Subject: Rover for our driving days

Hello,

We run outdoor driving days for schools and companies, and we build our own field kit. We need a four-wheel radio-controlled rover for beginners, five a year. It runs on dry grass, gravel and dusty yards. We stop for rain.

Beginners roll vehicles over, so it must drive on upside down, and clear 20 mm stones either way up. It will hit walls at full speed and must still drive afterwards. Someone will lean a hand on the middle of its top, say 200 N. A wheel jammed at full throttle must not break its mounting. Our lanes are 400 mm wide, and it has to turn round in them. We want at least 0.8 m/s on the level until the charge ends, and half an hour per charge.

The supply is 11.1 V nominal, charged in place by our 12.6 V, 1.5 A lithium chargers (5.5 x 2.1 mm plug, centre plus). Our handsets are 2.4 GHz; it must respond at 50 m, and stop within a second if the signal fails. Staff need one push button to switch it off.

It must fit a locker bay 280 x 260 x 120 mm and weigh no more than 2 kg.

Please use the gear motors we stock, two of each kind per rover. All are 12 V, 200 rpm, 0.49 N m rated, 3.6 N m at stall, with a 6 mm D shaft and 65 mm of length behind the face. One kind has a 37 mm round gearbox, its shaft 6 mm off centre, and three M3 face holes, 4 mm deep, on a 29 mm circle. The other has a 32 mm gearbox with a centred shaft in an M12 x 1 neck, 14 mm long.

Apart from the motors, parts should cost under €200 a rover, and there is no tooling budget. Repairs happen on site with hand tools.

Our workshop turns, mills, welds, solders and prints plastic. Local firms cast, mould, plate, cut and fold sheet, and make circuit boards.

Regards,
Field equipment manager

**Design reasoning**

**What beginners will do to it**

I assume 1.8 kg, which is 17.7 N. With 200 N on top, each wheel carries (200 + 17.7) / 4 = 54.4 N, say 55 N. That load hangs outboard of the motor, because these gear motors have no outer bearing.

A jammed wheel is the worst torque case. At 11.1 V the stall torque is 3.6 x 11.1 / 12 = 3.3 N m. Normal driving asks far less. Even at a friction coefficient of 1, a tyre slips at 4.4 N x 0.05 m = 0.22 N m on a 100 mm wheel. The motors are rated at 0.49 N m, so grip sets the limit.

**Turning round in a 400 mm lane**

Steered front wheels are the first option. Each motor's tail would sit about 100 mm inboard of its wheel's middle, so 30 degrees of steering sweeps it 50 mm. That takes the battery's room, and it adds joints that a wall can bend. Fixed wheels that turn the rover by running the two sides at different speeds need no linkage.

Skidding is easier with a short wheelbase and a wide track, so I use 144 and 210 mm. The rover then spins in a circle of about 335 mm.

**A wheel for both ways up**

The controller is to cut off at 9.6 V, where the motors turn at 160 rpm. An 80 mm wheel then gives only 0.67 m/s, and this body would clear 12.5 mm. A 120 mm wheel fills the locker's height with nothing to spare. A 100 mm wheel gives 0.84 m/s at cut-off and 0.97 m/s at 11.1 V.

The tyres stand beyond the body above, below and at both ends, so they meet the ground or the wall first. I buy the wheel whole: ABS centre, ribbed rubber tyre, and a steel hub with an M3 lock screw on the shaft's flat. Even a €2,000 mould would add €400 to each of a year's five rovers.

**Two plates, 38 mm apart**

The motors lie across the rover, tail to tail. The front pair leaves 5 mm between its solder tabs, and that sets the plate width at 140 mm. The length is 176 mm.

The 37 mm gearbox lies straight on the lower plate. With a 1 mm band over it, the plates stand 38 mm apart. The 32 mm gearbox clears the upper plate by 0.5 mm.

A folded box would keep dust out, but it needs more bends and openings, and it hides the plugs. The brief excludes rain, so the sides stay open.

Both plates are 2 mm 5052-H32 aluminium, laser-cut and deburred. Each weighs 176 x 140 x 2 mm x 2.68 g/cm³ = 132 g. In steel the pair would add about 510 g and take the rover past 2 kg.

**Front motors: held by the neck**

Each M12 neck passes through an L-bracket and takes one nut. The 55 N wheel load acts 36 mm from the middle of the upright, which is 2.0 N m. Across the neck hole, 23.8 x 2.5 mm remains, and the stress is 80 MPa. S355 steel, with a yield of 355 MPa, carries that easily, even doubled on uneven ground. At 1.5 mm it would be 222 MPa, too near the yield of mild steel.

Tightened to 10 N m, the nut clamps with about 10 / (0.2 x 0.012) = 4.2 kN. At a friction of 0.15 and a mean radius of 11 mm, the gearbox face alone holds 6.9 N m, twice the stall torque.

The button's bracket has the same upright and a shorter foot, in 1.5 mm mild steel, since it carries no wheel. Both kinds are laser-cut, bent and zinc-plated.

**Rear motors: strapped to the plate**

A bracket with its 2.5 mm foot under the 37 mm gearbox would push the plates 1.5 mm further apart. It would also hang the wheel on three threads only 4 mm deep. Instead, a band of 1 mm stainless steel hooks under the plate's end and passes over the gearbox. Two M3 screws draw its foot down through a 1.2 mm slit. I estimate 440 N of tension, still to be tested.

A lug on the band is screwed to one face hole. It sets the offset shaft 30 degrees up from straight back, which lifts it 3 mm to axle height. At stall it carries 3.3 / 0.0145 = 228 N. A 4 mm tongue on the plate stands in a slot in the hook and stops the band sliding sideways.

The left and right bands are one blank, bent opposite ways.

**Power, stop and charge**

At the tyres' grip limit I estimate 3.4 A for all four motors. Half an hour needs 1.7 Ah, so I choose a 1.8 Ah three-cell lithium polymer pack. It lies between the axles on hook-and-loop strips, under a strap.

One two-layer board, 80 x 54 mm, holds a 20 A fuse, a main MOSFET, an H-bridge for each side, and the controller. Each motor has a 2 A resettable fuse, which trips if a wheel jams. The latching button switches only the MOSFET's gate, so a 1 A switch cuts all four drives. It sits between the right wheels, with 44 mm between the tyres for a finger and its cap well inside them. The charge socket opens between the left wheels.

The bought receiver's antenna stands upright 3 mm outside the plates, where metal shades it less than between them.

**Leads, assembly and repair**

No lead crosses a moving joint. Motor leads rise between the motors, run over the pack and end in latched plugs.

1. Standoffs, the button's bracket and an insulating liner go on the lower plate.
2. Each rear motor is screwed to its band on the bench, then slid in from behind.
3. Each front motor is nutted to its bracket on the bench, because 5 mm between the solder tabs leaves no room to feed a 14 mm neck through later.
4. Pillars, button, board, receiver, battery and plugs follow, then the top plate and the wheels.

One nut and one screw release the top plate. The lock screws sit 5.5 mm inboard of the tyres, so a 10 mm bit holder reaches them.

**Check against the brief**

- Five a year, under €200, no tooling: not costed; the parts list must be priced before release. Laser-cut sheet, one blank for both bands, bought wheels and your own motors, two of each kind, serve this.
- Locker bay: met, 244 x 230 x 100 mm in 280 x 260 x 120 mm.
- 2 kg: met, 1.8 kg estimated.
- 20 mm stones: met, 22.5 mm upright under a pillar's stud, 27.5 mm inverted.
- Driving upside down: met, but the throttle then acts in reverse. A rover on its side needs a hand.
- 400 mm lane: met, about 335 mm.
- 0.8 m/s: not yet shown, 0.84 m/s free speed at cut-off. It stays above 0.8 m/s until each wheel needs 0.13 N m, over half of what grip allows. If the drag measured on grass is higher, the cut-off voltage must rise.
- Half an hour: likely but open, 1.8 / 3.4 = 0.53 h on an estimated current. If driving trials average over 3.6 A, it needs a larger pack. An aged pack has little in hand.
- 11.1 V, and charging in place: met if your chargers' plugs have a grip up to 12 mm across; please measure one. The front left tyre stands about 6 mm from the plug's axis.
- 200 N on top: to be tested. The top plate may touch the battery plug 1.9 mm below it, and the bands have little margin beyond this load, and a wheel's share of it doubles if the rover rocks on two wheels. The plate's sag and the bands' stress must be worked out first; either may call for thicker sheet.
- Jammed wheel: the front mounts hold, 6.9 N m against the 3.8 N m of a fresh 12.6 V charge. The rear lugs then carry 262 N, and their strength is still to be calculated; the lock screws' hold on the shafts and the fuses' tripping are to be tested.
- Walls: to be tested. I expect repeated knocks in reverse to leave a rear wheel about 1.5 degrees out of line. The bands' grip needs a sum for such a knock, and their screw holes a closer fit if it slips. It is not rated for drops.
- One-push off: met.
- 50 m range: to be tested, once you tell me your handsets' make and the receiver is matched to it.
- Stop on lost signal: to be tested. The controller is meant to act after 0.5 s, but its firmware is still to be written.
- Dry, dusty ground: to be tested. Open sides let dust in, so it needs brushing out.
- Hand tools: met, if spare motors, buttons and battery packs are kept with their leads, plugs and capacitors already fitted.

design.py (build123d, millimetres) builds the pieces and their assembly, and ends with product, the parts list, where each made piece names the folder of its shop programs. Its other words: bodies: what moves as one, the first standing still; joins: how the copies of a body hold; joints: a tree, each at 0 in the pose drawn; flexible: thin and springy; rolls: how it runs on the floor; cables: drawn only; order: each copy with the way it comes from, and how far; show: about six seconds of the product at work; along: threaded on before the wire is fixed; in_place: wound, tied or threaded where it sits; yearly: how many are made in a year; spec: the ratings, loads, sizes and flows of such a product; drives: what moves each axis. Part 1 of 2:

FILE: design.py
"""Four-wheel skid-steer radio-controlled rover. x is forward, y to the left, z up."""
from math import cos, radians, sin, tan

from build123d import *


UP = (Align.CENTER, Align.CENTER, Align.MIN)
DOWN = (Align.CENTER, Align.CENTER, Align.MAX)
RIGHT, LEFT = -1, 1  # the two sides, as the sign of y
REAR, FRONT = -1, 1  # the two ends, as the sign of x

# M3 fasteners. Every thread without a lock nut gets a locking coat that bears being undone.
M3, M3_CLEAR = 3, 3.4
PAN_D, PAN_H = 5.6, 2.4  # ISO 7045
CAP_D, CAP_H, CAP_KEY = 5.5, 3, 2.5  # ISO 4762
NUT_AF, NUT_H, LOCK_NUT_H = 5.5, 2.4, 4  # ISO 4032, ISO 10511
CLINCH_HOLE = 4.2  # for self-clinching standoffs
SHORT_SCREW_L, LONG_SCREW_L, LOCK_SCREW_L, FACE_FIXING_L = 6, 10, 8, 4

# The wheel is bought whole: a 100 x 20 hobby robot wheel for a 6 mm shaft. Its tyre:
WHEEL_D, TYRE_W, TYRE_EDGE, TYRE_LIP = 100, 20, 0.5, 1
RIBS, RIB_H, RIB_L, RIB_CROWN = 75, 2, 19, 0.6
RIB_TOP, RIB_ROOT = 1.9, 2.5

# Its moulded centre
RIM_D, RIM_W, WEB_T = 85, 18, 3
RIM_WALL, RIM_LIP = 2.4, 1.4  # at the web, and at the edge
WINDOWS, WINDOW_D, WINDOW_CIRCLE = 6, 21.5, 55
MARK_D, MARK_DEPTH, MARK_CIRCLE = 6, 0.2, 70  # ejector marks
HUB_D, HUB_OUT = 17, 9  # outboard boss: diameter, and its end from the wheel's middle
HUB_IN_D, HUB_IN = 18, 15.5  # inboard boss, likewise
DRAFT, WEB_FILLET = 1, 0.7

# Its moulded-in hub insert
BORE, SPIGOT_D = 6, 9  # for a 6 mm D shaft
INSERT_AF, INSERT_CHAMFER, INSERT_CORNER_BREAK = 12, 0.4, 1
WAIST_D, WAIST_L = 7.5, 4  # the plastic flows into it and holds the insert endwise
LOCK_AT, INSERT_IN = HUB_IN, HUB_IN + 3  # lock screw and insert's end, inboard of the wheel's middle: a 10 mm bit holder passes the tyre

# Body
AXLE_Z, TRACK = WHEEL_D / 2, 210
PLATE_L, PLATE_W, PLATE_T, PLATE_R = 176, 140, 2, 1
FLOOR, GAP = 28.5, 38  # upper face of the bottom plate, and the room between the plates
BELLY, ROOF, DECK = FLOOR - PLATE_T, FLOOR + GAP, FLOOR + GAP + PLATE_T
FRONT_X = 68.5  # the front axle, ahead of the body's middle
PILLAR_X, PILLAR_Y = 47.5, 60
PILLAR_AF, PILLAR_STUD, PILLAR_DEPTH = 5.5, 6, 6  # male-female hexagon standoff M3

# Brackets for the button and the front motors. Each is bent to an inside radius of its thickness.
BRACKET_W, BRACKET_R, BUTTON_BRACKET_T = 36, 10, 1.5
BRACKET_HOLE, BRACKET_HOLE_Z = 12.2, AXLE_Z - FLOOR  # for an M12 neck
MOTOR_BRACKET_T = 2.5  # carries an overhung wheel
BUTTON_FOOT_L, MOTOR_FOOT_L, FOOT_R, FOOT_X = 23, 28, 2, 12
BUTTON_FOOT_HOLES = [(x, y) for x in (-FOOT_X, FOOT_X) for y in (9.5, 18)]
MOTOR_FOOT_HOLES = [(x, y) for x in (-FOOT_X, FOOT_X) for y in (13, 22)]

# Gear motors: 6 mm D shaft, 385-size can
SHAFT_D, SHAFT_FLAT, SHAFT_L, FLAT_L, SHAFT_TIP = 5.97, 5.5, 41, 14, 100.5  # the tip from the body's middle
GEARBOX_L, GEARBOX_PLATE, SLEEVE_STEP = 22, 3, 0.2
CAN_D, CAN_L, TAIL_D, TAIL_L = 28.5, 38, 9, 3
TAB_X, TAB_T, TAB_W, TAB_L = 10, 0.5, 3, 5
REAR_D, OFFSET, FACE_CIRCLE, FACE_EDGE = 37, 6, 29, 0.8  # offset gearbox
BOSS_D, BOSS_L, BOSS_GROOVE = 12, 7, 0.7
BUSH_D, BUSH_SUNK = 7.5, 0.5  # the end of the bush in the boss
FACE_RECESS_D, FACE_RECESS, FACE_PAD_D = 25, 0.8, 5.2
FACE_TAPS, FACE_HOLE_L = 3, 4  # M3, the first opposite the shaft
FACE_SCREW_D, FACE_SCREW_HEAD, FACE_SCREW_L, FACE_SCREW_ANGLES = 2.5, 4.7, 8, (30, 150, 210, 330)  # they come fitted
FACE_SCREW_CONE = (FACE_SCREW_HEAD - FACE_SCREW_D) / 2
FRONT_D = 32  # centre-shaft gearbox
NECK_D, NECK_L, NECK_NUT_AF, NECK_NUT_H = 12, 14, 17, 4
DISC_D, DISC_T, DISC_Y, DISC_LEAD = 5, 2, 8, 0.5  # 100 nF across the tabs
MOTOR_VOLTS, MOTOR_AMPS, MOTOR_RPM, RATED_NM, STALL_NM = 12, 1.56, 200, 0.49, 3.6  # free speed, rated current and torque, stall torque
VOLTS = 11.1  # three cells
FREE_RPM, PEAK_NM = MOTOR_RPM * VOLTS / MOTOR_VOLTS, round(STALL_NM * VOLTS / MOTOR_VOLTS, 1)

# Band clamps for the rear gearboxes. Each hooks under the bottom plate's end, passes over the gearbox, and is drawn down by its foot.
CLAMP_T, CLAMP_W, CLAMP_BEND = 1, 21, 1  # the top plate lies on the crown, and the crown on the gearbox
HOOK_L, CLAMP_FOOT_L, CLAMP_SLIT = 8, 10, 1.2  # the screws draw the foot into the slit under it, and so tighten the band
CLAMP_HOLE_PITCH, CLAMP_NOTCH, CLAMP_CORNER, LUG_W = 14, 7, 1.5, 8  # the notch lets the left pillar pass
TONGUE_W, TONGUE_L = 4, 3  # on the bottom plate's end: it keeps the hook from sliding sideways when the wheel is knocked
HOOK_SLOT_W, HOOK_SLOT_RISE = TONGUE_W + 0.2, 0.5  # its slot through the hook's bend, whose straight sides rise past the tongue

# The rear gearboxes lie on the bottom plate with their faces at its edges, their shafts turned back and up to axle height.
REAR_R, REAR_TURN = REAR_D / 2, -30
REAR_X, REAR_Z = REAR_R - PLATE_L / 2 - CLAMP_BEND, FLOOR + REAR_R
AXLE_X = {REAR: REAR_X - OFFSET * cos(radians(REAR_TURN)), FRONT: FRONT_X}
FACE_Y = {REAR: PLATE_W / 2, FRONT: PLATE_W / 2 - MOTOR_BRACKET_T}
CAN_BACK = -GEARBOX_L - CAN_L
CLAMP_MIDDLE = CLAMP_BEND + CLAMP_W / 2  # behind the gearbox's face
CLAMP_HOLES = [(REAR_R + CLAMP_T + CLAMP_FOOT_L / 2, CLAMP_MIDDLE + side * CLAMP_HOLE_PITCH / 2) for side in (RIGHT, LEFT)]
TONGUE_Y = FACE_Y[REAR] - CLAMP_MIDDLE
LUG_TURN = radians(REAR_TURN - 360 / FACE_TAPS)
LUG_X, LUG_Z = FACE_CIRCLE / 2 * cos(LUG_TURN), FACE_CIRCLE / 2 * sin(LUG_TURN)  # the lower rear hole in the face, from the gearbox's middle
PILLAR_AT, COVER_SCREW_AT = (PILLAR_X, -PILLAR_Y), (-PILLAR_X, FACE_Y[REAR] - CLAMP_MIDDLE)  # one pillar stands stud up, the other stud down

# Latching push button
BEZEL_D, BEZEL_END_D, BEZEL_L = 14, 12.5, 5
BUTTON_D, BUTTON_OUT, BUTTON_TRAVEL = 9.5, 10, 2.5
BARREL_D, BARREL_L, SWITCH_D, SWITCH_L = 12, 9, 10.5, 17  # M12 x 0.75
BUTTON_NUT_AF, BUTTON_NUT_H, SWITCH_TAB_X = 14, 2, 2.5

# Battery: three high-rate pouch cells of 22 cm3. Their tabs and the protection board lie in the taped end.
CELLS, CELL_T, CELL_R, PACK_L, PACK_TAPE = 3, 5, 1.2, 92, 12
PACK_FRONT, PACK_NEAR = 49, -45
PACK_W = 56
PACK_X, PACK_Y, PACK_H = PACK_FRONT - PACK_L / 2, PACK_NEAR + PACK_W / 2, CELLS * CELL_T
WRAP_L, WRAP_T, WRAP_DROP = 30, 0.3, 4.5  # its dark red wrap, which laps ever further down the sides toward the taped end
PAD_L, PAD_W, PAD_T, PAD_R, PAD_Y = 80, 10, 1, 2, 18  # two narrow strips of hook-and-loop tape under it, which peel by hand
STRAP_W, STRAP_T, STRAP_LAP, STRAP_SQUEEZE = 16, 1, 14, 0.2
SLOT_L, SLOT_W = 20, 2
SLOTS = [(0, PACK_Y + side * (PACK_W + STRAP_T) / 2) for side in (RIGHT, LEFT)]

# Driver board, on standoffs over an insulating liner
BOARD_L, BOARD_W, BOARD_T, BOARD_R, BOARD_X, BOARD_Y = 80, 54, 1.6, 2, 9, 42
BOARD_HOLE, BOARD_HOLES = 3.2, [(x, y) for x in (-36, 36) for y in (-23, 23)]
LINER_L, LINER_W, LINER_T, LINER_HOLE = BOARD_L + 2, BOARD_W + 2, 0.5, 5
STANDOFF_L = 6  # from the bottom plate's underside
BOARD_Z = BELLY + STANDOFF_L
BOARD_TOP = BOARD_Z + BOARD_T

# Connectors: pitch, pin, hole in the board, mated height. Their square posts are drawn round
VH_PITCH, VH_PIN, VH_HOLE, VH_HIGH = 3.96, 1.2, 1.7, 16.5  # JST VH
XH_PITCH, XH_PIN, XH_HOLE, XH_HIGH = 2.5, 0.7, 1, 9.8  # JST XH
XT_PITCH, XT_PIN, XT_HOLE, XT_HIGH = 7.2, 3.5, 4.5, 30.5  # XT60
VH_L, VH_W, VH_BASE, VH_POST = 7.9, 6.6, 3.2, 11
XH_END, XH_W, XH_H, XH_BASE, XH_POST = 2.4, 5.8, 7, 2, 6
XT_L, XT_W, XT_H, XT_BASE, XT_POST, XT_KEY, XT_LEADS = 15.5, 8.1, 16, 8.5, 15, 2.5, 27.5  # the leads leave the plug's cap sideways
SHROUD, PLUG_PLAY, PIN_BELOW, PIN_ROOM = 0.7, 0.1, 3.4, 0.5
# Their places on the board: x, y, turn. The motors' stand in a row, those of a side in front of that side's bridge.
BRIDGE_X, MOTOR_SOCKET_PITCH, MOTOR_SOCKET_Y = {RIGHT: -18, LEFT: 4}, 11, -21
MOTOR_SOCKETS = {(end, side): (BRIDGE_X[side] + end * MOTOR_SOCKET_PITCH / 2, MOTOR_SOCKET_Y, 0) for end in (REAR, FRONT) for side in (RIGHT, LEFT)}
BATTERY_SOCKET, BUTTON_SOCKET, RADIO_SOCKET = (24, -20, 0), (34.8, 13, 0), (-34.5, 11.1, 270)
CHARGE_SOCKET = (4, 14, 180)  # its mouth looks out between the left wheels
FUSE_AT, FUSE_PEG = (35, -4.5), 2.4  # the blade fuse's holder, and the hole for its peg

# Charge socket: DC barrel socket 5.5 x 2.1, centre plus
DC_SOCKET_PIN = 2.0  # centre pin
DC_SOCKET_MOUTH = 6.4  # opening for the plug
DC_SOCKET_WIDE = 9  # body width
DC_SOCKET_HIGH = 11  # height of the front block
DC_SOCKET_BLOCK = 3.5  # length of the front block
DC_SOCKET_LEN = 14.5  # body length
DC_SOCKET_FRONT = 13.7  # from the origin to the front face
DC_SOCKET_AXIS = 6.5  # the plug's axis above the board
DC_SOCKET_DEEP = 9.5  # depth that the plug enters
DC_SOCKET_SLEEVE = 6  # from the origin forward to the sleeve's terminal
DC_SOCKET_SIDE = [4.7, 3]  # the switch's terminal: sideways, forward
DC_SOCKET_TAB = [2.4, 0.4, 3.5]  # terminals: width, thickness, length below the board's upper face
DC_SOCKET_SLOT = (3, 1)  # in the board

# Receiver, on the bottom plate behind the board
RECEIVER_L, RECEIVER_W, RECEIVER_H, RECEIVER_AT, TAPE_T = 35, 19, 10, (-42.5, 29.5), 1
SERVO_L, SERVO_W, SERVO_T, SERVO_IN, SERVO_PITCH, SERVO_GRIP = 14, 7.9, 2.6, 7, 2.54, 0.04  # three-pin servo plug
SERVO_Y = -13  # its socket, from the receiver's middle
ANTENNA_D, ANTENNA_L, ANTENNA_BEND = 1.2, 31, 3  # a quarter wave at 2.4 GHz
ANTENNA_OUT, ANTENNA_EDGE = 3, 2.5  # beyond the plates' edge; from the case's edges to where its coaxial lead leaves

# Wires: outside diameters of 14, 20 and 26 AWG, and the heights at which they run
BATTERY_WIRE, MOTOR_WIRE, SIGNAL_WIRE, WIRE_BEND = 3.5, 1.6, 1.2, 3.3
MOTOR_RUNS, CROSSING_RUNS, BUTTON_RUNS, RADIO_RUN = (56, 58), (60, 62), (62, 60), 54
PACK_LEADS_Y = -18

# How each wheel stands: the angle of its lock screw, from +x toward +z
WHEELS = {(REAR, RIGHT): 210, (REAR, LEFT): 226, (FRONT, RIGHT): 233, (FRONT, LEFT): 47}


# Places


def outboard(x, side, y, z=AXLE_Z, turn=0):
    """A place whose z axis points out of the given side; its x axis is turned from +x toward +z."""
    return Pos(x, side * y, z) * Rot(0, -turn, 0) * Rot(-side * 90, 0, 0)


def wheel_at(end, side):
    return outboard(AXLE_X[end], side, TRACK / 2, turn=WHEELS[end, side])


def shaft_at(end, side):
    return outboard(AXLE_X[end], side, SHAFT_TIP, turn=WHEELS[end, side])


def gearbox_at(end, side):
    return outboard(AXLE_X[end], side, FACE_Y[end], turn=REAR_TURN if end == REAR else 0)


def can_at(end, side):
    """The back of a motor's can, with y upward."""
    return gearbox_at(end, side) * Pos(OFFSET if end == REAR else 0, 0, CAN_BACK) * Rot(0, 0, 0 if side == RIGHT else 180)


def clamp_at(side):
    """The middle of a rear gearbox's face."""
    return Pos(REAR_X, side * FACE_Y[REAR], REAR_Z)


def on_board(x, y, turn=0):
    return Pos(BOARD_X + x, BOARD_Y + y, BOARD_TOP) * Rot(0, 0, turn)


def from_below(x, y):
    return Pos(x, y, BELLY) * Rot(180, 0, 0)


def spot(place, x=0, y=0, z=0):
    return (place * Pos(x, y, z)).position


def pins(count, pitch):
    return [((k - (count - 1) / 2) * pitch, 0) for k in range(count)]


MOTOR_BRACKETS = [Pos(FRONT_X, side * PLATE_W / 2, FLOOR) * Rot(0, 0, 0 if side == RIGHT else 180) for side in (RIGHT, LEFT)]
BUTTON_BRACKET = Pos(0, RIGHT * PLATE_W / 2, FLOOR)
MOTOR_BOLTS = [tuple(spot(place, x, y))[:2] for place in MOTOR_BRACKETS for x, y in MOTOR_FOOT_HOLES]
BUTTON_BOLTS = [tuple(spot(BUTTON_BRACKET, x, y))[:2] for x, y in BUTTON_FOOT_HOLES]
CLAMP_BOLTS = [tuple(spot(clamp_at(side), x, -side * y))[:2] for side in (RIGHT, LEFT) for x, y in CLAMP_HOLES]
STANDOFFS = [(BOARD_X + x, BOARD_Y + y) for x, y in BOARD_HOLES]
FLOOR_HOLES = [*MOTOR_BOLTS, *BUTTON_BOLTS, *CLAMP_BOLTS, PILLAR_AT, COVER_SCREW_AT]
FACE_HOLES = [place.position for place in PolarLocations(FACE_CIRCLE / 2, FACE_TAPS)]
BUTTON_AT = outboard(0, RIGHT, PLATE_W / 2)
PACK_AT = Pos(PACK_X, PACK_Y, FLOOR + 2 * PAD_T)
TAPE_AT = Pos(*RECEIVER_AT, FLOOR)
RADIO_AT = TAPE_AT * Pos(0, 0, TAPE_T)
SERVO_AT = RADIO_AT * Pos(0, SERVO_Y, RECEIVER_H - SERVO_IN)


# Body


def make_top_plate():
    with BuildPart() as plate:
        with BuildSketch():
            RectangleRounded(PLATE_L, PLATE_W, PLATE_R)
            with Locations(PILLAR_AT, COVER_SCREW_AT):
                Circle(M3_CLEAR / 2, mode=Mode.SUBTRACT)
        extrude(amount=PLATE_T)
    return plate.part


def make_bottom_plate():
    with BuildPart() as plate:
        with BuildSketch():
            RectangleRounded(PLATE_L, PLATE_W, PLATE_R)
            with Locations(*FLOOR_HOLES):
                Circle(M3_CLEAR / 2, mode=Mode.SUBTRACT)
            with Locations(*STANDOFFS):
                Circle(CLINCH_HOLE / 2, mode=Mode.SUBTRACT)
            with Locations(*SLOTS):  # for the battery strap
                SlotOverall(SLOT_L, SLOT_W, mode=Mode.SUBTRACT)
            with Locations(*[(-PLATE_L / 2, side * TONGUE_Y) for side in (RIGHT, LEFT)]):  # tongues for the clamps' hooks
                RectangleRounded(2 * TONGUE_L, TONGUE_W, PLATE_R)
        extrude(amount=PLATE_T)
    return plate.part


def angle_bracket(thickness, foot, holes, hole_d):
    """The outer face of the upright is y = 0, the underside of the foot z = 0."""
    with BuildPart() as bracket:
        with BuildSketch(Plane.YZ) as side:
            Polygon((0, 0), (foot, 0), (foot, thickness), (thickness, thickness), (thickness, GAP), (0, GAP), align=None)
            fillet(side.vertices().sort_by_distance((thickness, thickness, 0))[0], thickness)
            fillet(side.vertices().sort_by_distance((0, 0, 0))[0], 2 * thickness)
        extrude(amount=BRACKET_W / 2, both=True)
        fillet(bracket.edges().filter_by(Axis.Y).group_by(Axis.Z)[-1], BRACKET_R)
        fillet(bracket.edges().filter_by(Axis.Z).group_by(Axis.Y)[-1], FOOT_R)
        with Locations(Plane.XZ * Pos(0, BRACKET_HOLE_Z)):
            Hole(BRACKET_HOLE / 2)
        with Locations(*holes):
            Hole(hole_d / 2)
    return bracket.part


def make_button_bracket():
    return angle_bracket(BUTTON_BRACKET_T, BUTTON_FOOT_L, BUTTON_FOOT_HOLES, M3_CLEAR)


def make_motor_bracket():
    """No spanner reaches under the gearbox, so the foot is tapped."""
    return angle_bracket(MOTOR_BRACKET_T, MOTOR_FOOT_L, MOTOR_FOOT_HOLES, M3)


def make_right_clamp():
    """Its origin is the middle of the gearbox's face, and the band lies at +y. The lug is screwed to that face:
    it turns the shaft to axle height, and takes the motor's torque and the wheel's side load."""
    outer, bend = REAR_R + CLAMP_T, CLAMP_BEND + CLAMP_T
    foot, hook, toe = CLAMP_SLIT - REAR_R, -REAR_R - PLATE_T, outer + CLAMP_FOOT_L
    with BuildPart() as clamp:
        with BuildSketch(Plane.XZ.offset(-CLAMP_BEND)) as band:
            with BuildLine():
                Polyline((outer, 0), (outer, foot + CLAMP_T), (toe, foot + CLAMP_T), (toe, foot), (REAR_R, foot), (REAR_R, 0))
                CenterArc((0, 0), REAR_R, 0, 180)
                Polyline((-REAR_R, 0), (-REAR_R, hook), (HOOK_L - REAR_R, hook), (HOOK_L - REAR_R, hook - CLAMP_T), (-outer, hook - CLAMP_T), (-outer, 0))
                CenterArc((0, 0), outer, 0, 180)
            make_face()
            for corner, radius in (((outer, foot + CLAMP_T), CLAMP_BEND), ((REAR_R, foot), bend), ((-REAR_R, hook), CLAMP_BEND), ((-outer, hook - CLAMP_T), bend)):
                fillet(band.vertices().sort_by_distance((*corner, 0))[0], radius)
        extrude(amount=-CLAMP_W)
        fillet([edge for edge in clamp.edges().filter_by(Axis.Z) if abs(edge.center().X) < REAR_R - CLAMP_T or edge.center().X > toe - CLAMP_T], CLAMP_CORNER)
        with BuildSketch(Plane.YZ):  # notch, through the foot and its bend
            with Locations((CLAMP_MIDDLE, foot)):
                SlotCenterToCenter(2 * (bend + CLAMP_T), CLAMP_NOTCH, rotation=90)
        extrude(amount=toe, mode=Mode.SUBTRACT)
        with BuildSketch(Plane.YZ.offset(-outer)):  # slot for the plate's tongue, through the hook's bend
            with Locations((CLAMP_MIDDLE, hook)):
                SlotCenterToCenter(2 * (PLATE_T + HOOK_SLOT_RISE), HOOK_SLOT_W, rotation=90)
        extrude(amount=bend, mode=Mode.SUBTRACT)
        with Locations((bend - outer, CLAMP_MIDDLE, hook)):
            Cylinder(HOOK_SLOT_W / 2, CLAMP_T, align=DOWN, mode=Mode.SUBTRACT)
        with Locations(*[(x, y, foot) for x, y in CLAMP_HOLES]):
            Cylinder(M3_CLEAR / 2, CLAMP_T, align=UP, mode=Mode.SUBTRACT)
        with BuildSketch(Plane.XY.offset(LUG_Z)) as lug:
            Polygon((-outer, -CLAMP_T), (LUG_X, -CLAMP_T), (LUG_X, 0), (-REAR_R, 0), (-REAR_R, bend), (-outer, bend), align=None)
            for corner, radius in (((-REAR_R, 0), CLAMP_BEND), ((-outer, -CLAMP_T), bend)):
                fillet(lug.vertices().sort_by_distance((*corner, 0))[0], radius)
        extrude(amount=LUG_W / 2, both=True)
        with Locations(Plane.XZ * Pos(LUG_X, LUG_Z)):
            Cylinder(LUG_W / 2, CLAMP_T, align=UP)
            Cylinder(M3_CLEAR / 2, CLAMP_T, align=UP, mode=Mode.SUBTRACT)
    return clamp.part


def make_left_clamp():
    """The same blank, bent the other way."""
    return mirror(make_right_clamp(), Plane.XZ)


def make_pillar():
    """Its tapped end stands on z = 0."""
    with BuildPart() as pillar:
        add(hexagon(PILLAR_AF, GAP), rotation=(0, 0, 30))
        Cylinder(M3 / 2, GAP + PILLAR_STUD, align=UP)
        chamfer(pillar.edges().group_by(Axis.Z)[-1], 0.3)
        Cylinder(M3 / 2, PILLAR_DEPTH, align=UP, mode=Mode.SUBTRACT)
    return pillar.part


# Wheel: z is the axle and points outboard, z = 0 is the middle, the lock screw lies along +x


def make_wheel_centre():
    slope, web, edge, rim = tan(radians(DRAFT)), WEB_T / 2, RIM_W / 2, RIM_D / 2
    inside, seat = rim - RIM_WALL, SPIGOT_D / 2
    roots = [(HUB_D / 2 + slope * (HUB_OUT - web), web), (inside, web), (inside, -web), (HUB_IN_D / 2 + slope * (HUB_IN - web), -web)]
    with BuildPart() as centre:
        with BuildSketch(Plane.XZ) as section:
            Polygon(
                (seat, HUB_OUT), (HUB_D / 2, HUB_OUT), *roots[:2], (rim - RIM_LIP, edge), (rim, edge),
                (rim, -edge), (rim - RIM_LIP, -edge), *roots[2:], (HUB_IN_D / 2, -HUB_IN), (WAIST_D / 2, -HUB_IN),
                (WAIST_D / 2, WAIST_L - web), (seat, WAIST_L - web), align=None,
            )
            fillet([section.vertices().sort_by_distance((*root, 0))[0] for root in roots], WEB_FILLET)
            fillet(section.vertices().sort_by_distance((HUB_D / 2, HUB_OUT, 0))[0], WEB_FILLET)
        revolve(axis=Axis.Z)
        with BuildSketch(Plane.XY.offset(-web)):  # round the insert's hexagon
            RegularPolygon(INSERT_AF / 2, 6, major_radius=False, rotation=30)
        extrude(amount=web - HUB_IN, mode=Mode.SUBTRACT)
        with PolarLocations(WINDOW_CIRCLE / 2, WINDOWS, 180 / WINDOWS):
            Cone(WINDOW_D / 2 - slope * WEB_T, WINDOW_D / 2, WEB_T, mode=Mode.SUBTRACT)
        with Locations((0, 0, web)), PolarLocations(MARK_CIRCLE / 2, WINDOWS):
            Cylinder(MARK_D / 2, MARK_DEPTH, align=DOWN, mode=Mode.SUBTRACT)
        with Locations(Plane.YZ * Pos(0, -LOCK_AT)):  # notch for the lock screw
            Cylinder(M3_CLEAR / 2, HUB_IN_D, align=UP, mode=Mode.SUBTRACT)
    return centre.part


def make_tyre():
    """It grips the rim, with a lip over each of its edges."""
    tip, base, bore, side = WHEEL_D / 2, WHEEL_D / 2 - RIB_H, RIM_D / 2 - TYRE_LIP, TYRE_W / 2
    foot = base - TYRE_EDGE
    with BuildPart() as rib:
        with BuildSketch(Plane.XZ):
            with BuildLine():
                crown = ThreePointArc((tip - RIB_CROWN, -RIB_L / 2), (tip, 0), (tip - RIB_CROWN, RIB_L / 2))
                Polyline(crown @ 1, (foot, RIB_L / 2), (foot, -RIB_L / 2), crown @ 0)
            make_face()
        extrude(amount=RIB_ROOT, both=True)
        with BuildSketch():
            Polygon((foot, -RIB_ROOT / 2), (tip + TYRE_EDGE, -RIB_TOP / 2), (tip + TYRE_EDGE, RIB_TOP / 2), (foot, RIB_ROOT / 2), align=None)
        extrude(amount=side, both=True, mode=Mode.INTERSECT)
    with BuildPart() as tyre:
        with BuildSketch(Plane.XZ):
            Polygon((bore, side), (foot, side), (base, RIB_L / 2), (base, -RIB_L / 2), (foot, -side), (bore, -side), align=None)
        revolve(axis=Axis.Z)
        Cylinder(RIM_D / 2, RIM_W, mode=Mode.SUBTRACT)
        with PolarLocations(0, RIBS, 180 / RIBS):
            add(rib.part)
    return tyre.part


def make_hub_insert():
    """The lock screw bears on the shaft's flat, and the hexagon carries the torque into the wheel centre."""
    spigot, flat, shoulder = SPIGOT_D / 2, INSERT_AF / 2, -WEB_T / 2
    edge, corner = INSERT_CHAMFER, INSERT_CORNER_BREAK
    with BuildPart() as insert:
        with BuildSketch(Plane.XZ):
            Polygon(
                (BORE / 2, HUB_OUT - edge), (BORE / 2 + edge, HUB_OUT), (spigot - edge, HUB_OUT), (spigot, HUB_OUT - edge),
                (spigot, shoulder + WAIST_L), (WAIST_D / 2, shoulder + WAIST_L), (WAIST_D / 2, shoulder), (flat + corner, shoulder),
                (flat + corner, corner - INSERT_IN), (flat, -INSERT_IN), (BORE / 2 + edge, -INSERT_IN), (BORE / 2, edge - INSERT_IN), align=None,
            )
        revolve(axis=Axis.Z)
        with BuildSketch():
            RegularPolygon(flat, 6, major_radius=False, rotation=30)
        extrude(amount=INSERT_IN, both=True, mode=Mode.INTERSECT)
        with Locations(Plane.YZ * Pos(0, -LOCK_AT)):
            Cylinder(M3 / 2, INSERT_AF, align=UP, mode=Mode.SUBTRACT)
    return insert.part


# Gear motors: z is the shaft and points outboard, z = 0 is the gearbox's face


FACE_SCREWS = [Pos(OFFSET, 0) * Rot(0, 0, angle) * Pos(FACE_CIRCLE / 2, 0) for angle in FACE_SCREW_ANGLES]


def bush_bore(end):
    """The room for the shaft, in its sintered bush."""
    with BuildPart(mode=Mode.PRIVATE) as bore:
        with Locations((0, 0, SHAFT_TIP - FACE_Y[end])):
            Cylinder(BORE / 2 + 0.02, SHAFT_L, align=DOWN)
    return bore.part


def make_rear_gearbox():
    """The gearbox's middle lies OFFSET along +x."""
    with BuildPart() as gearbox:
        with Locations((OFFSET, 0)):
            Cylinder(REAR_R, GEARBOX_L, align=DOWN)
        chamfer(gearbox.edges().group_by(Axis.Z)[-1], FACE_EDGE)
        with BuildSketch():  # the face is sunk inside a rim that carries the holes
            with Locations((OFFSET, 0)):
                Circle(FACE_RECESS_D / 2)
            with Locations(*FACE_SCREWS):
                Circle(FACE_PAD_D / 2, mode=Mode.SUBTRACT)
        extrude(amount=-FACE_RECESS, mode=Mode.SUBTRACT)
        Cylinder(BOSS_D / 2 + BOSS_GROOVE, 2 * FACE_RECESS, align=DOWN, mode=Mode.SUBTRACT)
        with Locations((0, 0, BOSS_L)):
            Cylinder(BOSS_D / 2, BOSS_L + 2 * FACE_RECESS, align=DOWN)
        chamfer(gearbox.edges().group_by(Axis.Z)[-1], 0.5)
        with Locations((0, 0, BOSS_L)):
            Cylinder(BUSH_D / 2, BUSH_SUNK, align=DOWN, mode=Mode.SUBTRACT)
        with Locations((OFFSET, 0)), Locations(*FACE_HOLES):
            Cylinder(M3 / 2, FACE_HOLE_L, align=DOWN, mode=Mode.SUBTRACT)
        with Locations(*FACE_SCREWS):
            CounterSinkHole(FACE_SCREW_D / 2, FACE_SCREW_HEAD / 2, FACE_SCREW_L + 1, 90)
        add(bush_bore(REAR), mode=Mode.SUBTRACT)
    return gearbox.part


def make_front_gearbox():
    """Two die-cast plates with a sleeve between them, and the threaded neck."""
    with BuildPart() as gearbox:
        Cylinder(FRONT_D / 2 - SLEEVE_STEP, GEARBOX_L, align=DOWN)
        with Locations((0, 0, 0), (0, 0, GEARBOX_PLATE - GEARBOX_L)):
            Cylinder(FRONT_D / 2, GEARBOX_PLATE, align=DOWN)
        Cylinder(NECK_D / 2, NECK_L, align=UP)
        chamfer(gearbox.edges().group_by(Axis.Z)[-1], 0.5)
        add(bush_bore(FRONT), mode=Mode.SUBTRACT)
    return gearbox.part


def make_motor_can():
    """z = 0 is the back of the can; the tab at +x is plus."""
    with BuildPart() as can:
        Cylinder(CAN_D / 2, CAN_L, align=UP)
        fillet(can.edges().group_by(Axis.Z)[0], 1)
        Cylinder(TAIL_D / 2, TAIL_L, align=DOWN)  # rear bush
        with Locations((-TAB_X, 0), (TAB_X, 0)):
            Box(TAB_T, TAB_W, TAB_L, align=DOWN)
    return can.part


def make_shaft():
    """z = 0 is its tip, and the flat faces +x."""
    with BuildPart() as shaft:
        Cylinder(SHAFT_D / 2, SHAFT_L, align=DOWN)
        chamfer(shaft.edges().group_by(Axis.Z)[-1], 0.4)
        with Locations((SHAFT_FLAT - SHAFT_D / 2, 0)):
            Box(SHAFT_D, SHAFT_D, FLAT_L, align=(Align.MIN, Align.CENTER, Align.MAX), mode=Mode.SUBTRACT)
    return shaft.part


def make_gearbox_screw():
    """Holds the gearbox's front plate; it comes with the gear motor."""
    with BuildPart() as screw:
        Cone(FACE_SCREW_D / 2, FACE_SCREW_HEAD / 2, FACE_SCREW_CONE, align=DOWN)
        Cylinder(FACE_SCREW_D / 2, FACE_SCREW_L, align=DOWN)
        add(cross_recess(), mode=Mode.SUBTRACT)
    return screw.part


def make_capacitor():
    """A ceramic disc behind the can, its two legs soldered to the tabs."""
    leg = TAB_X + TAB_T / 2 + DISC_LEAD
    with BuildPart() as capacitor:
        with Locations((0, -DISC_Y)):
            Cylinder(DISC_D / 2, DISC_T)
        fillet(capacitor.edges().filter_by(GeomType.CIRCLE), DISC_T / 3)
        with BuildLine() as legs:
            FilletPolyline((-leg, 0), (-leg, -DISC_Y), (leg, -DISC_Y), (leg, 0), radius=DISC_T)
        with BuildSketch(Plane((-leg, 0, 0), z_dir=(0, 1, 0))):
            Circle(DISC_LEAD / 2)
        sweep(path=legs.line)
        with Locations((-leg, 0), (leg, 0)):  # beads of solder
            Cylinder(TAB_W / 2, 2 * DISC_LEAD, rotation=(0, 90, 0))
    return capacitor.part


# Push button: z points outboard, z = 0 is the bracket's outer face


def make_button_body():
    with BuildPart() as body:
        Cone(BEZEL_D / 2, BEZEL_END_D / 2, BEZEL_L, align=UP)
        fillet(body.edges().group_by(Axis.Z)[-1], 0.5)
        Cylinder(BARREL_D / 2, BARREL_L, align=DOWN)
        Cylinder(SWITCH_D / 2, SWITCH_L, align=DOWN)
        with Locations((-SWITCH_TAB_X, 0, -SWITCH_L), (SWITCH_TAB_X, 0, -SWITCH_L)):
            Box(TAB_T, TAB_W, TAB_L, align=DOWN)
        with Locations((0, 0, -BUTTON_TRAVEL)):
            Cylinder(BUTTON_D / 2 + 0.1, BUTTON_OUT, align=UP, mode=Mode.SUBTRACT)
    return body.part


def make_button_cap():
    with BuildPart() as cap:
        Cylinder(BUTTON_D / 2, BUTTON_OUT, align=UP)
        fillet(cap.edges().group_by(Axis.Z)[-1], 0.8)
    return cap.part


# Battery


def make_battery():
    with BuildPart() as pack:
        with BuildSketch(Plane.YZ.offset(-PACK_L / 2)):
            with Locations((0, PACK_H / 2)):
                with GridLocations(0, CELL_T, 1, CELLS):
                    RectangleRounded(PACK_W, CELL_T, CELL_R)
        extrude(amount=PACK_L - PACK_TAPE)
        with BuildSketch(Plane.YZ.offset(PACK_L / 2)):  # the taped end holds the cells' tabs
            with Locations((0, PACK_H / 2)):
                RectangleRounded(PACK_W, PACK_H, CELL_R)
        extrude(amount=-PACK_TAPE)
        fillet(pack.faces().sort_by(Axis.X)[-1].edges(), 1)
    return pack.part


def make_battery_wrap():
    """The pack's own adhesive film, over the top of its taped end and cut on the slant; it has the pack's origin."""
    end = PACK_L / 2 + WRAP_T
    with BuildPart() as wrap:
        with BuildSketch(Plane.YZ.offset(end)):
            with Locations((0, PACK_H / 2)):
                RectangleRounded(PACK_W + 2 * WRAP_T, PACK_H + 2 * WRAP_T, CELL_R + WRAP_T)
        extrude(amount=-WRAP_L)
        with BuildSketch(Plane.YZ.offset(PACK_L / 2)):
            with Locations((0, PACK_H / 2)):
                RectangleRounded(PACK_W, PACK_H, CELL_R)
        extrude(amount=-WRAP_L, mode=Mode.SUBTRACT)
        with BuildSketch(Plane.XZ):
            Polygon((end - WRAP_L, PACK_H - WRAP_T), (end, PACK_H - WRAP_DROP), (end, 2 * PACK_H), (end - WRAP_L, 2 * PACK_H), align=None)
        extrude(amount=PACK_W, both=True, mode=Mode.INTERSECT)
    return wrap.part


def make_battery_pad():
    """Hooks on the bottom plate, loops on the pack: they hold the pack endwise in a collision, and keep it off the metal."""
    with BuildPart() as pad:
        with BuildSketch():
            RectangleRounded(PAD_L, PAD_W, PAD_R)
        extrude(amount=PAD_T)
    return pad.part


def make_strap():
    """Closed round the pack and through the bottom plate; z = 0 is the plate's underside."""
    high = PLATE_T + 2 * PAD_T + PACK_H - STRAP_SQUEEZE
    with BuildPart() as strap:
        with BuildSketch(Plane.YZ):
            with Locations((0, high / 2)):
                RectangleRounded(PACK_W + 2 * STRAP_T, high + 2 * STRAP_T, STRAP_T + 0.4)
                RectangleRounded(PACK_W, high, 0.4, mode=Mode.SUBTRACT)
            with Locations((PACK_W / 2 - STRAP_LAP, high + STRAP_T)):  # the tail, pressed down on the hooks
                Rectangle(STRAP_LAP, 2 * STRAP_T)
        extrude(amount=STRAP_W / 2, both=True)
    return strap.part


# Electronics


def make_liner():
    with BuildPart() as liner:
        with BuildSketch():
            RectangleRounded(LINER_L, LINER_W, BOARD_R)
            with Locations(*BOARD_HOLES):
                Circle(LINER_HOLE / 2, mode=Mode.SUBTRACT)
        extrude(amount=LINER_T)
    return liner.part


def make_driver_board():
    sockets = [(place, 2, VH_PITCH, VH_HOLE) for place in MOTOR_SOCKETS.values()]
    sockets += [(BATTERY_SOCKET, 2, XT_PITCH, XT_HOLE), (BUTTON_SOCKET, 2, XH_PITCH, XH_HOLE), (RADIO_SOCKET, 3, XH_PITCH, XH_HOLE)]
    with BuildPart() as board:
        with BuildSketch():
            RectangleRounded(BOARD_L, BOARD_W, BOARD_R)
            with Locations(*BOARD_HOLES):
                Circle(BOARD_HOLE / 2, mode=Mode.SUBTRACT)
            with Locations(FUSE_AT):
                Circle(FUSE_PEG / 2, mode=Mode.SUBTRACT)
            for (x, y, turn), count, pitch, hole in sockets:
                with Locations(Pos(x, y) * Rot(0, 0, turn)), Locations(*pins(count, pitch)):
                    Circle(hole / 2, mode=Mode.SUBTRACT)
            with Locations(Pos(*CHARGE_SOCKET[:2]) * Rot(0, 0, CHARGE_SOCKET[2])):
                with Locations(Pos(0, 0), Pos(0, -DC_SOCKET_SLEEVE), Pos(DC_SOCKET_SIDE[0], -DC_SOCKET_SIDE[1]) * Rot(0, 0, 90)):
                    SlotOverall(*DC_SOCKET_SLOT, mode=Mode.SUBTRACT)
        extrude(amount=BOARD_T)
    return board.part


# Sockets and plugs: z = 0 is the board's upper face, the pins lie along x


def make_motor_socket():
    """JST B2P-VH: the wall behind the posts keys the plug, and its barb holds the latch."""
    with BuildPart() as socket:
        with BuildSketch(Plane.YZ):  # wall and barb
            Polygon((2, 0), (3, 0), (3, 7), (3.7, 7), (3, 9.4), (2, 9.4), align=None)
        extrude(amount=VH_L / 3, both=True)
        with Locations((0, 2 - VH_W / 2)):
            Box(VH_L, VH_W, VH_BASE, align=UP)
        with Locations((0, 0, -PIN_BELOW)), Locations(*pins(2, VH_PITCH)):
            Cylinder(VH_PIN / 2, PIN_BELOW + VH_POST, align=UP)
    return socket.part


def make_motor_plug():
    """JST VHR-2N."""
    with BuildPart() as plug:
        with BuildSketch(Plane.YZ):  # latch
            Polygon((1, 10.5), (3.8, 10.5), (3.8, 6.9), (3.2, 6.9), (3.8, 5), (4.8, 5), (4.8, 15), (3.8, 15), (3.8, 11.7), (1, 11.7), align=None)
        extrude(amount=VH_L / 4, both=True)
        with Locations((0, 2 - VH_W / 2, VH_BASE)):
            Box(VH_L, VH_W - 2 * PLUG_PLAY, VH_HIGH - VH_BASE, align=UP)
        with Locations(*pins(2, VH_PITCH)):
            Cylinder(VH_PIN / 2, VH_POST + PIN_ROOM, align=UP, mode=Mode.SUBTRACT)
    return plug.part


def xh_outline(count, inset):
    """The room inside an XH shroud, with its keyway."""
    with BuildSketch(mode=Mode.PRIVATE) as outline:
        Rectangle(count * XH_PITCH + XH_END - 2 * (SHROUD + inset), XH_W - 2 * (SHROUD + inset))
        with Locations((0, XH_W / 4)):
            Rectangle(XH_PITCH - 2 * (SHROUD / 2 + inset), XH_W / 2)
    return outline.sketch


def make_signal_socket(count):
    """JST XH header."""
    with BuildPart() as socket:
        Box(count * XH_PITCH + XH_END, XH_W, XH_H, align=UP)
        extrude(Pos(0, 0, XH_BASE) * xh_outline(count, 0), XH_H, mode=Mode.SUBTRACT)
        with Locations((0, 0, -PIN_BELOW)), Locations(*pins(count, XH_PITCH)):
            Cylinder(XH_PIN / 2, PIN_BELOW + XH_POST, align=UP)
    return socket.part


def make_signal_plug(count):
    """JST XHP."""
    with BuildPart() as plug:
        extrude(Pos(0, 0, XH_BASE) * xh_outline(count, PLUG_PLAY), XH_HIGH - XH_BASE)
        with Locations((0, 0, XH_HIGH)):  # grip
            Box(count * XH_PITCH + XH_END, XH_W - 2 * SHROUD, SHROUD, align=DOWN)
        with Locations(*pins(count, XH_PITCH)):
            Cylinder(XH_PIN / 2, XH_POST + PIN_ROOM, align=UP, mode=Mode.SUBTRACT)
    return plug.part


def xt60_outline(inset=0):
    """Square at its plus end and bevelled at the other, so that it mates one way only."""
    with BuildSketch(mode=Mode.PRIVATE) as outline:
        Rectangle(XT_L - 2 * inset, XT_W - 2 * inset)
        chamfer(outline.vertices().group_by(Axis.X)[0], XT_KEY - inset / 2)
    return outline.sketch


def make_battery_socket():
    """XT60PB-M."""
    with BuildPart() as socket:
        extrude(xt60_outline(), XT_H)
        extrude(Pos(0, 0, XT_BASE) * xt60_outline(SHROUD), XT_H, mode=Mode.SUBTRACT)
        with Locations((0, 0, -PIN_BELOW)), Locations(*pins(2, XT_PITCH)):
            Cylinder(XT_PIN / 2, PIN_BELOW + XT_POST, align=UP)
    return socket.part


def make_battery_plug():
    """XT60-F, with an insulating elbow cap."""
    with BuildPart() as plug:
        extrude(Pos(0, 0, XT_BASE) * xt60_outline(SHROUD + PLUG_PLAY), XT_HIGH - XT_BASE)
        extrude(Pos(0, 0, XT_H) * xt60_outline(), XT_HIGH - XT_H)
        with Locations(*pins(2, XT_PITCH)):
            Cylinder(XT_PIN / 2, XT_POST + PIN_ROOM, align=UP, mode=Mode.SUBTRACT)
    return plug.part


def make_dc_socket_body():
    back = DC_SOCKET_LEN - DC_SOCKET_FRONT
    with BuildPart() as body:
        with Locations((0, DC_SOCKET_BLOCK / 2 - DC_SOCKET_FRONT, DC_SOCKET_HIGH / 2)):
            Box(DC_SOCKET_WIDE, DC_SOCKET_BLOCK, DC_SOCKET_HIGH)
        with Locations((0, back, DC_SOCKET_AXIS / 2)):
            Box(DC_SOCKET_WIDE, DC_SOCKET_LEN - 1, DC_SOCKET_AXIS, align=(Align.CENTER, Align.MAX, Align.CENTER))
        with Locations(Location((0, back, DC_SOCKET_AXIS), (90, 0, 0))):
            Cylinder(0.9 * (DC_SOCKET_HIGH - DC_SOCKET_AXIS), DC_SOCKET_LEN - 1, align=(Align.CENTER, Align.CENTER, Align.MIN))  # round back
        with Locations(Location((0, -DC_SOCKET_FRONT, DC_SOCKET_AXIS), (90, 0, 0))):
            Cylinder(DC_SOCKET_MOUTH / 2, DC_SOCKET_DEEP, align=(Align.CENTER, Align.CENTER, Align.MAX), mode=Mode.SUBTRACT)
        side, ahead = DC_SOCKET_SIDE
        with Locations((side, -ahead, 0)):
            Box(2 * DC_SOCKET_TAB[1], DC_SOCKET_TAB[0], 2 * DC_SOCKET_TAB[2], mode=Mode.SUBTRACT)  # room for the switch's terminal
    return body.part


def make_dc_socket_metal():
    wide, thick, long = DC_SOCKET_TAB
    side, ahead = DC_SOCKET_SIDE
    with BuildPart() as metal:
        with Locations(Location((0, DC_SOCKET_DEEP - DC_SOCKET_FRONT, DC_SOCKET_AXIS), (90, 0, 0))):
            Cylinder(DC_SOCKET_PIN / 2, DC_SOCKET_DEEP - 1, align=(Align.CENTER, Align.CENTER, Align.MIN))
            fillet(metal.edges().group_by(Axis.Y)[0], 0.3 * DC_SOCKET_PIN)
        with Locations((0, 0, -long / 2), (0, -DC_SOCKET_SLEEVE, -long / 2)):
            Box(wide, thick, long)
        with Locations((side, -ahead, 0)):
            Box(thick, wide, 2 * long)
    return metal.part


def servo_outline(tight=0):
    """A servo plug's end, with its keying tab."""
    with BuildSketch(mode=Mode.PRIVATE) as outline:
        Rectangle(SERVO_W - tight, SERVO_T - tight)
        with Locations((SERVO_W / 2, SERVO_T / 4)):
            Rectangle(2, SERVO_T / 2)
    return outline.sketch


def make_receiver():
    """The antenna is upright just outside the plates' edge, where its wave passes both round and between them."""
    start = Vector(RECEIVER_W / 2 - ANTENNA_EDGE, RECEIVER_L / 2 - ANTENNA_D, ANTENNA_EDGE)
    foot = Vector(start.X, PLATE_W / 2 + ANTENNA_OUT - RECEIVER_AT[1], start.Z)
    with BuildPart() as receiver:
        Box(RECEIVER_W, RECEIVER_L, RECEIVER_H, align=UP)
        fillet(receiver.edges().filter_by(Axis.Z), 1.5)
        chamfer(receiver.edges().group_by(Axis.Z)[-1], 0.6)
        extrude(Pos(0, SERVO_Y, RECEIVER_H - SERVO_IN) * servo_outline(SERVO_GRIP), SERVO_IN, mode=Mode.SUBTRACT)
        with BuildLine() as antenna:
            FilletPolyline(start, foot, foot + Vector(0, 0, ANTENNA_BEND + ANTENNA_L), radius=ANTENNA_BEND)
        with BuildSketch(Plane(start, z_dir=(0, 1, 0))):
            Circle(ANTENNA_D / 2)
        sweep(path=antenna.line)
    return receiver.part


def make_servo_plug():
    with BuildPart() as plug:
        extrude(servo_outline(), SERVO_L)
    return plug.part


def make_receiver_tape():
    with BuildPart() as tape:
        Box(RECEIVER_W - 2, RECEIVER_L - 4, TAPE_T, align=UP)
    return tape.part


# Fasteners


def cross_recess():
    """Its mouth is z = 0."""
    with BuildPart(mode=Mode.PRIVATE) as recess:
        with PolarLocations(0, 2, angular_range=180):
            Box(3, 0.7, 1.4, align=DOWN)
        Cone(0.5, 1.5, 1.4, align=DOWN, mode=Mode.INTERSECT)
    return recess.part


def make_pan_screw(length):
    with BuildPart() as screw:
        Cylinder(PAN_D / 2, PAN_H, align=UP)
        fillet(screw.edges().group_by(Axis.Z)[-1], 1.2)
        Cylinder(M3 / 2, length, align=DOWN)
        chamfer(screw.edges().group_by(Axis.Z)[0], 0.35)
        with Locations((0, 0, PAN_H)):
            add(cross_recess(), mode=Mode.SUBTRACT)
    return screw.part


def make_cap_screw(length):
    with BuildPart() as screw:
        Cylinder(CAP_D / 2, CAP_H, align=UP)
        Cylinder(M3 / 2, length, align=DOWN)
        chamfer(screw.edges().group_by(Axis.Z)[0] + screw.edges().group_by(Axis.Z)[-1], 0.3)
        with BuildSketch(Plane.XY.offset(CAP_H)):
            RegularPolygon(CAP_KEY / 2, 6, major_radius=False)
        extrude(amount=-1.6, mode=Mode.SUBTRACT)
    return screw.part


def hexagon(across, height):
    """A hexagon with turned corners, standing on z = 0."""
    with BuildPart(mode=Mode.PRIVATE) as body:
        Cylinder(0.59 * across, height, align=UP)
        chamfer(body.edges().filter_by(GeomType.CIRCLE), min(0.08 * across, height / 4))
        with BuildSketch():
            RegularPolygon(across / 2, 6, major_radius=False)
        extrude(amount=height, mode=Mode.INTERSECT)
    return body.part


def make_nut(thread, across, height):
    with BuildPart() as nut:
        add(hexagon(across, height))
        Hole(thread / 2)
    return nut.part


def make_lock_nut():
    with BuildPart() as nut:
        add(hexagon(NUT_AF, NUT_H))
        Cylinder(NUT_AF / 2 - 0.15, LOCK_NUT_H, align=UP)
        fillet(nut.edges().group_by(Axis.Z)[-1], 0.4)
        Hole(M3 / 2)
    return nut.part


def make_standoff():
    """Self-clinching; its head, which is pressed flush into the plate, is left off"""
    with BuildPart() as standoff:
        Cylinder(CLINCH_HOLE / 2, STANDOFF_L, align=UP)
        Hole(M3 / 2)
    return standoff.part


# Wiring


def wire(d, colour, *corners):
    """A wire on the body that runs straight from corner to corner, and bends round each."""
    corners = [Vector(corner) for corner in corners]
    ways = [(b - a).normalized() for a, b in zip(corners, corners[1:])]
    marks = [(corners[0], ways[0])]
    for corner, before, after in zip(corners[1:], ways, ways[1:]):
        reach = WIRE_BEND * d * tan(radians(before.get_angle(after)) / 2)
        marks += [(corner - before * reach, before), (corner + after * reach, after)]
    marks.append((corners[-1], ways[-1]))
    return {"d": d, "finish": f"{colour} rubber", "through": [["body", [round(v, 2) for v in at], [round(v, 3) for v in way]] for at, way in marks]}


def over(point, z):
    return Vector(point.X, point.Y, z)


def motor_leads(end, side):
    """Alike on all four: red from the plus tab to pin 1, black to pin 2. Up between the motors' tails, over the pack, and down into the plug."""
    tabs = [spot(can_at(end, side), x, 0, 1 - TAB_L) for x in (TAB_X, -TAB_X)]
    ends = [spot(on_board(*MOTOR_SOCKETS[end, side]), x, 0, VH_HIGH) for x, _ in pins(2, VH_PITCH)]
    low, high = CROSSING_RUNS if (end, side) == (REAR, LEFT) else MOTOR_RUNS
    runs = [high if abs(tab.X) > abs(spot(can_at(end, side)).X) else low for tab in tabs]
    return [
        wire(MOTOR_WIRE, colour, tab, over(tab, z), (pin.X, tab.Y, z), over(pin, z), pin)
        for tab, pin, z, colour in zip(tabs, ends, runs, ("red", "black"))
    ]


def battery_leads():
    ends = [spot(on_board(*BATTERY_SOCKET), x, -XT_W / 2, XT_LEADS) for x, _ in pins(2, XT_PITCH)]
    cells = [Vector(pin.X, PACK_LEADS_Y, spot(PACK_AT, z=PACK_H + WRAP_T).Z) for pin in ends]
    return [wire(BATTERY_WIRE, colour, cell, over(cell, pin.Z), pin) for cell, pin, colour in zip(cells, ends, ("black", "red"))]


def button_leads():
    """Up from the tabs, forward, and over the front motors' leads."""
    tabs = [spot(BUTTON_AT, x, TAB_W / 2, 1 - SWITCH_L - TAB_L) for x in (-SWITCH_TAB_X, SWITCH_TAB_X)]
    ends = [spot(on_board(*BUTTON_SOCKET), x, 0, XH_HIGH) for x, _ in pins(2, XH_PITCH)]
    return [wire(SIGNAL_WIRE, "yellow", tab, over(tab, z), (pin.X, tab.Y, z), over(pin, z), pin) for tab, pin, z in zip(tabs, ends, BUTTON_RUNS)]


def radio_leads():
    tails = [spot(SERVO_AT, x, 0, SERVO_L) for x, _ in pins(3, SERVO_PITCH)]
    ends = [spot(on_board(*RADIO_SOCKET), x, 0, XH_HIGH) for x, _ in pins(3, XH_PITCH)]
    return [
        wire(SIGNAL_WIRE, colour, tail, over(tail, RADIO_RUN), (tail.X, pin.Y, RADIO_RUN), over(pin, RADIO_RUN), pin)
        for tail, pin, colour in zip(tails, ends, ("white", "red", "black"))
    ]


# Product


def copies(name, first, last):
    return [f"{name}-{k}" for k in range(first, last + 1)]

def thread(d, pitch, start, end, male=False):
    return {"male": male, "d": d, "pitch": pitch, "from": list(start), "to": list(end)}


def put(names, way, travel):
    return {"put": [names] if isinstance(names, str) else names, "from": list(way), "travel": travel}


ABOVE, BELOW = (0, 0, 1), (0, 0, -1)
REAR_UNIT = "gear motor 37 mm, offset shaft, 12 V 1.6 A, 200 rpm, 0.49 N m"
FRONT_UNIT = "gear motor 32 mm, centre shaft in an M12 neck, 12 V 1.6 A, 200 rpm, 0.49 N m"
WHEEL_UNIT = "hobby robot wheel 100 x 20, ABS centre, ribbed rubber tyre, steel hub with 6 mm bore and M3 side screw"
PACK_UNIT = "lithium polymer battery pack 3S 11.1 V 1800 mAh 25C, with 40 A balancing protection board and thermistor"
CHARGE_UNIT = "DC barrel socket 5.5 x 2.1, for boards, 24 V 2.5 A"
BUTTON_UNIT = "latching push button switch 12 mm, red cap, 1 A"
# Each corner: the name of its joint, its number among the wheels, its end as a word, its number at that end, its end and its side as signs
CORNERS = [
    (f"{'rear' if end == REAR else 'front'} {'right' if side == RIGHT else 'left'} wheel", k, "Rear" if end == REAR else "Front", 1 if side == RIGHT else 2, end, side)
    for k, (end, side) in enumerate(WHEELS, 1)
]
PLUGS = [(f"Motor plug-{k}", f"Motor socket-{k}") for k in range(1, 5)] + [(f"{name} plug-1", f"{name} socket-1") for name in ("Battery", "Button", "Radio")]
SOCKETS = [socket for _, socket in PLUGS] + ["Charge socket-1"]
CLAMPS = {RIGHT: "Right clamp-1", LEFT: "Left clamp-1"}


def rear_drive_steps(n, side):
    """The clamp is screwed to the gearbox's face on the bench. Both slide in from behind, over the tongue, until the hook meets the plate's end."""
    steps = [
        {"put": [f"Rear gearbox-{n}", f"Rear motor-{n}", f"Rear shaft-{n}", *copies("Gearbox screw", 4 * n - 3, 4 * n)]},
        put(f"Capacitor-{n}", (0, -side, 0), 10),
        put(CLAMPS[side], (0, side, 0), 55),
        put(f"Face screw-{n}", (0, side, 0), 10),
    ]
    return [
        {"group": f"rear drive {n}", "steps": steps}, put(f"@rear drive {n}", (-1, 0, 0), 50),
        put(copies("Foot screw", 2 * n + 3, 2 * n + 4), BELOW, 15), put(copies("Lock nut", 2 * n + 3, 2 * n + 4), ABOVE, 45),
    ]


def front_drive_steps(n, side):
    """Two motors tail to tail leave no room to feed a neck through its bracket, so each is nutted to it on the bench."""
    steps = [
        {"put": [f"Motor bracket-{n}"]},
        put([f"Front gearbox-{n}", f"Front motor-{n}", f"Front shaft-{n}"], (0, -side, 0), 45),
        put(f"Neck nut-{n}", (0, side, 0), 40),
        put(f"Capacitor-{n + 2}", (0, -side, 0), 10),
    ]
    return [{"group": f"front drive {n}", "steps": steps}, put(f"@front drive {n}", ABOVE, 45), put(copies("Mount screw", 4 * n - 3, 4 * n), BELOW, 15)]


def wheel_steps(k, end, side):
    radial = spot(wheel_at(end, side), 1) - spot(wheel_at(end, side))
    return [put([f"Wheel centre-{k}", f"Hub insert-{k}", f"Tyre-{k}"], (0, side, 0), 30), put(f"Lock screw-{k}", [round(v, 4) for v in radial], WHEEL_D / 2)]


if __name__ == "__main__":
    SIDES = (RIGHT, LEFT)
    motor_bracket, pillar, pad = make_motor_bracket(), make_pillar(), make_battery_pad()
    centre, tyre, insert = make_wheel_centre(), make_tyre(), make_hub_insert()
    rear_gearbox, front_gearbox, can, shaft = make_rear_gearbox(), make_front_gearbox(), make_motor_can(), make_shaft()
    gearbox_screw, capacitor, neck_nut = make_gearbox_screw(), make_capacitor(), make_nut(NECK_D, NECK_NUT_AF, NECK_NUT_H)
    short_screw, long_screw, face_screw = make_pan_screw(SHORT_SCREW_L), make_pan_screw(LONG_SCREW_L), make_pan_screw(FACE_FIXING_L)
    lock_screw, nut, lock_nut, standoff = make_cap_screw(LOCK_SCREW_L), make_nut(M3, NUT_AF, NUT_H), make_lock_nut(), make_standoff()
    nut_seats = [(*at, FLOOR + BUTTON_BRACKET_T) for at in BUTTON_BOLTS] + [(*at, FLOOR + CLAMP_SLIT + CLAMP_T) for at in CLAMP_BOLTS]
    motor_socket, motor_plug = make_motor_socket(), make_motor_plug()
    on_flat = Pos(SHAFT_FLAT - SHAFT_D / 2 + LOCK_SCREW_L, 0, -LOCK_AT) * Rot(0, 90, 0)

    assembly = Compound(children=[
        Pos(0, 0, BELLY) * make_bottom_plate(),  # Bottom plate-1
        Pos(0, 0, ROOF) * make_top_plate(),  # Top plate-1
        *[place * pillar for place in (Pos(*PILLAR_AT, FLOOR), Pos(*COVER_SCREW_AT, ROOF) * Rot(180, 0, 0))],  # Pillar
        Pos(*PILLAR_AT, DECK) * nut,  # Cover nut-1
        Pos(*COVER_SCREW_AT, DECK) * short_screw,  # Cover screw-1
        from_below(*COVER_SCREW_AT) * nut,  # Pillar nut-1
        *[place * motor_bracket for place in MOTOR_BRACKETS],  # Motor bracket
        BUTTON_BRACKET * make_button_bracket(),  # Button bracket-1
        clamp_at(RIGHT) * make_right_clamp(),  # Right clamp-1
        clamp_at(LEFT) * make_left_clamp(),  # Left clamp-1
        *[from_below(x, y) * short_screw for x, y in (*MOTOR_BOLTS, PILLAR_AT)],  # Mount screw
        *[from_below(x, y) * long_screw for x, y in (*BUTTON_BOLTS, *CLAMP_BOLTS)],  # Foot screw
        *[Pos(*seat) * lock_nut for seat in nut_seats],  # Lock nut
        *[outboard(REAR_X + LUG_X, side, FACE_Y[REAR] + CLAMP_T, REAR_Z + LUG_Z) * face_screw for side in SIDES],  # Face screw
        *[gearbox_at(REAR, side) * rear_gearbox for side in SIDES],  # Rear gearbox
        *[gearbox_at(REAR, side) * place * gearbox_screw for side in SIDES for place in FACE_SCREWS],  # Gearbox screw
        *[can_at(REAR, side) * can for side in SIDES],  # Rear motor
        *[shaft_at(REAR, side) * shaft for side in SIDES],  # Rear shaft
        *[gearbox_at(FRONT, side) * front_gearbox for side in SIDES],  # Front gearbox
        *[can_at(FRONT, side) * can for side in SIDES],  # Front motor
        *[shaft_at(FRONT, side) * shaft for side in SIDES],  # Front shaft
        *[outboard(FRONT_X, side, PLATE_W / 2) * neck_nut for side in SIDES],  # Neck nut
        *[can_at(*corner) * Pos(0, 0, -TAB_L / 2) * capacitor for corner in WHEELS],  # Capacitor
        *[wheel_at(*corner) * centre for corner in WHEELS],  # Wheel centre
        *[wheel_at(*corner) * tyre for corner in WHEELS],  # Tyre
        *[wheel_at(*corner) * insert for corner in WHEELS],  # Hub insert
        *[wheel_at(*corner) * on_flat * lock_screw for corner in WHEELS],  # Lock screw
        BUTTON_AT * make_button_body(),  # Button body-1
        BUTTON_AT * make_button_cap(),  # Button cap-1
        BUTTON_AT * Pos(0, 0, -BUTTON_BRACKET_T - BUTTON_NUT_H) * make_nut(BARREL_D, BUTTON_NUT_AF, BUTTON_NUT_H),  # Button nut-1
        PACK_AT * make_battery(),  # Battery-1
        PACK_AT * make_battery_wrap(),  # Battery wrap-1
        *[Pos(PACK_X, PACK_Y + side * PAD_Y, FLOOR) * pad for side in SIDES],  # Hook pad
        *[Pos(PACK_X, PACK_Y + side * PAD_Y, FLOOR + PAD_T) * pad for side in SIDES],  # Loop pad
        Pos(0, PACK_Y, BELLY) * make_strap(),  # Battery strap-1
        Pos(BOARD_X, BOARD_Y, FLOOR) * make_liner(),  # Liner-1
        *[Pos(x, y, BELLY) * standoff for x, y in STANDOFFS],  # Standoff
        Pos(BOARD_X, BOARD_Y, BOARD_Z) * make_driver_board(),  # Driver board-1
        *[on_board(x, y) * short_screw for x, y in BOARD_HOLES],  # Board screw
        *[on_board(*place) * motor_socket for place in MOTOR_SOCKETS.values()],  # Motor socket
        *[on_board(*place) * motor_plug for place in MOTOR_SOCKETS.values()],  # Motor plug
        on_board(*BATTERY_SOCKET) * make_battery_socket(),  # Battery socket-1
        on_board(*BATTERY_SOCKET) * make_battery_plug(),  # Battery plug-1
        on_board(*BUTTON_SOCKET) * make_signal_socket(2),  # Button socket-1
        on_board(*BUTTON_SOCKET) * make_signal_plug(2),  # Button plug-1
        on_board(*RADIO_SOCKET) * make_signal_socket(3),  # Radio socket-1
        on_board(*RADIO_SOCKET) * make_signal_plug(3),  # Radio plug-1
        on_board(*CHARGE_SOCKET) * make_dc_socket_body(),  # Charge socket-1
        on_board(*CHARGE_SOCKET) * make_dc_socket_metal(),  # Charge contacts-1
        TAPE_AT * make_receiver_tape(),  # Receiver tape-1
        RADIO_AT * make_receiver(),  # Receiver-1
        SERVO_AT * make_servo_plug(),  # Servo plug-1
    ])

product = {
    "name": "Four-wheel RC rover",
    "yearly": 5,  # hand-built, a few at a time
    "pieces": {
        "Bottom plate": {"folder": "bottom_plate", "material": "aluminium 5052-H32", "finish": "aluminium"},
        "Top plate": {"folder": "top_plate", "material": "aluminium 5052-H32", "finish": "aluminium"},
        "Button bracket": {"folder": "button_bracket", "material": "steel DC01", "finish": "zinc steel"},
        "Motor bracket": {"folder": "motor_bracket", "material": "structural steel S355", "finish": "zinc steel"},  # the cold-forming grade, S355MC
        "Right clamp": {"folder": "right_clamp", "material": "stainless steel 304", "finish": "stainless steel"},
        "Left clamp": {"folder": "left_clamp", "material": "stainless steel 304", "finish": "stainless steel"},
        "Hook pad": {"folder": "battery_pad", "material": "fabric", "finish": "dark grey fabric"},
        "Loop pad": {"folder": "battery_pad", "material": "fabric", "finish": "grey fabric"},
        "Liner": {"folder": "liner", "material": "PET", "finish": "white plastic"},
        "Driver board": {"folder": "driver_board", "material": "FR4", "finish": "green plastic"},
        "Wheel centre": {"bought": WHEEL_UNIT, "material": "ABS", "finish": "#e4e4d4 plastic", "grams": 22},
        "Tyre": {"bought": WHEEL_UNIT, "material": "rubber NR", "finish": "black rubber", "grams": 50},
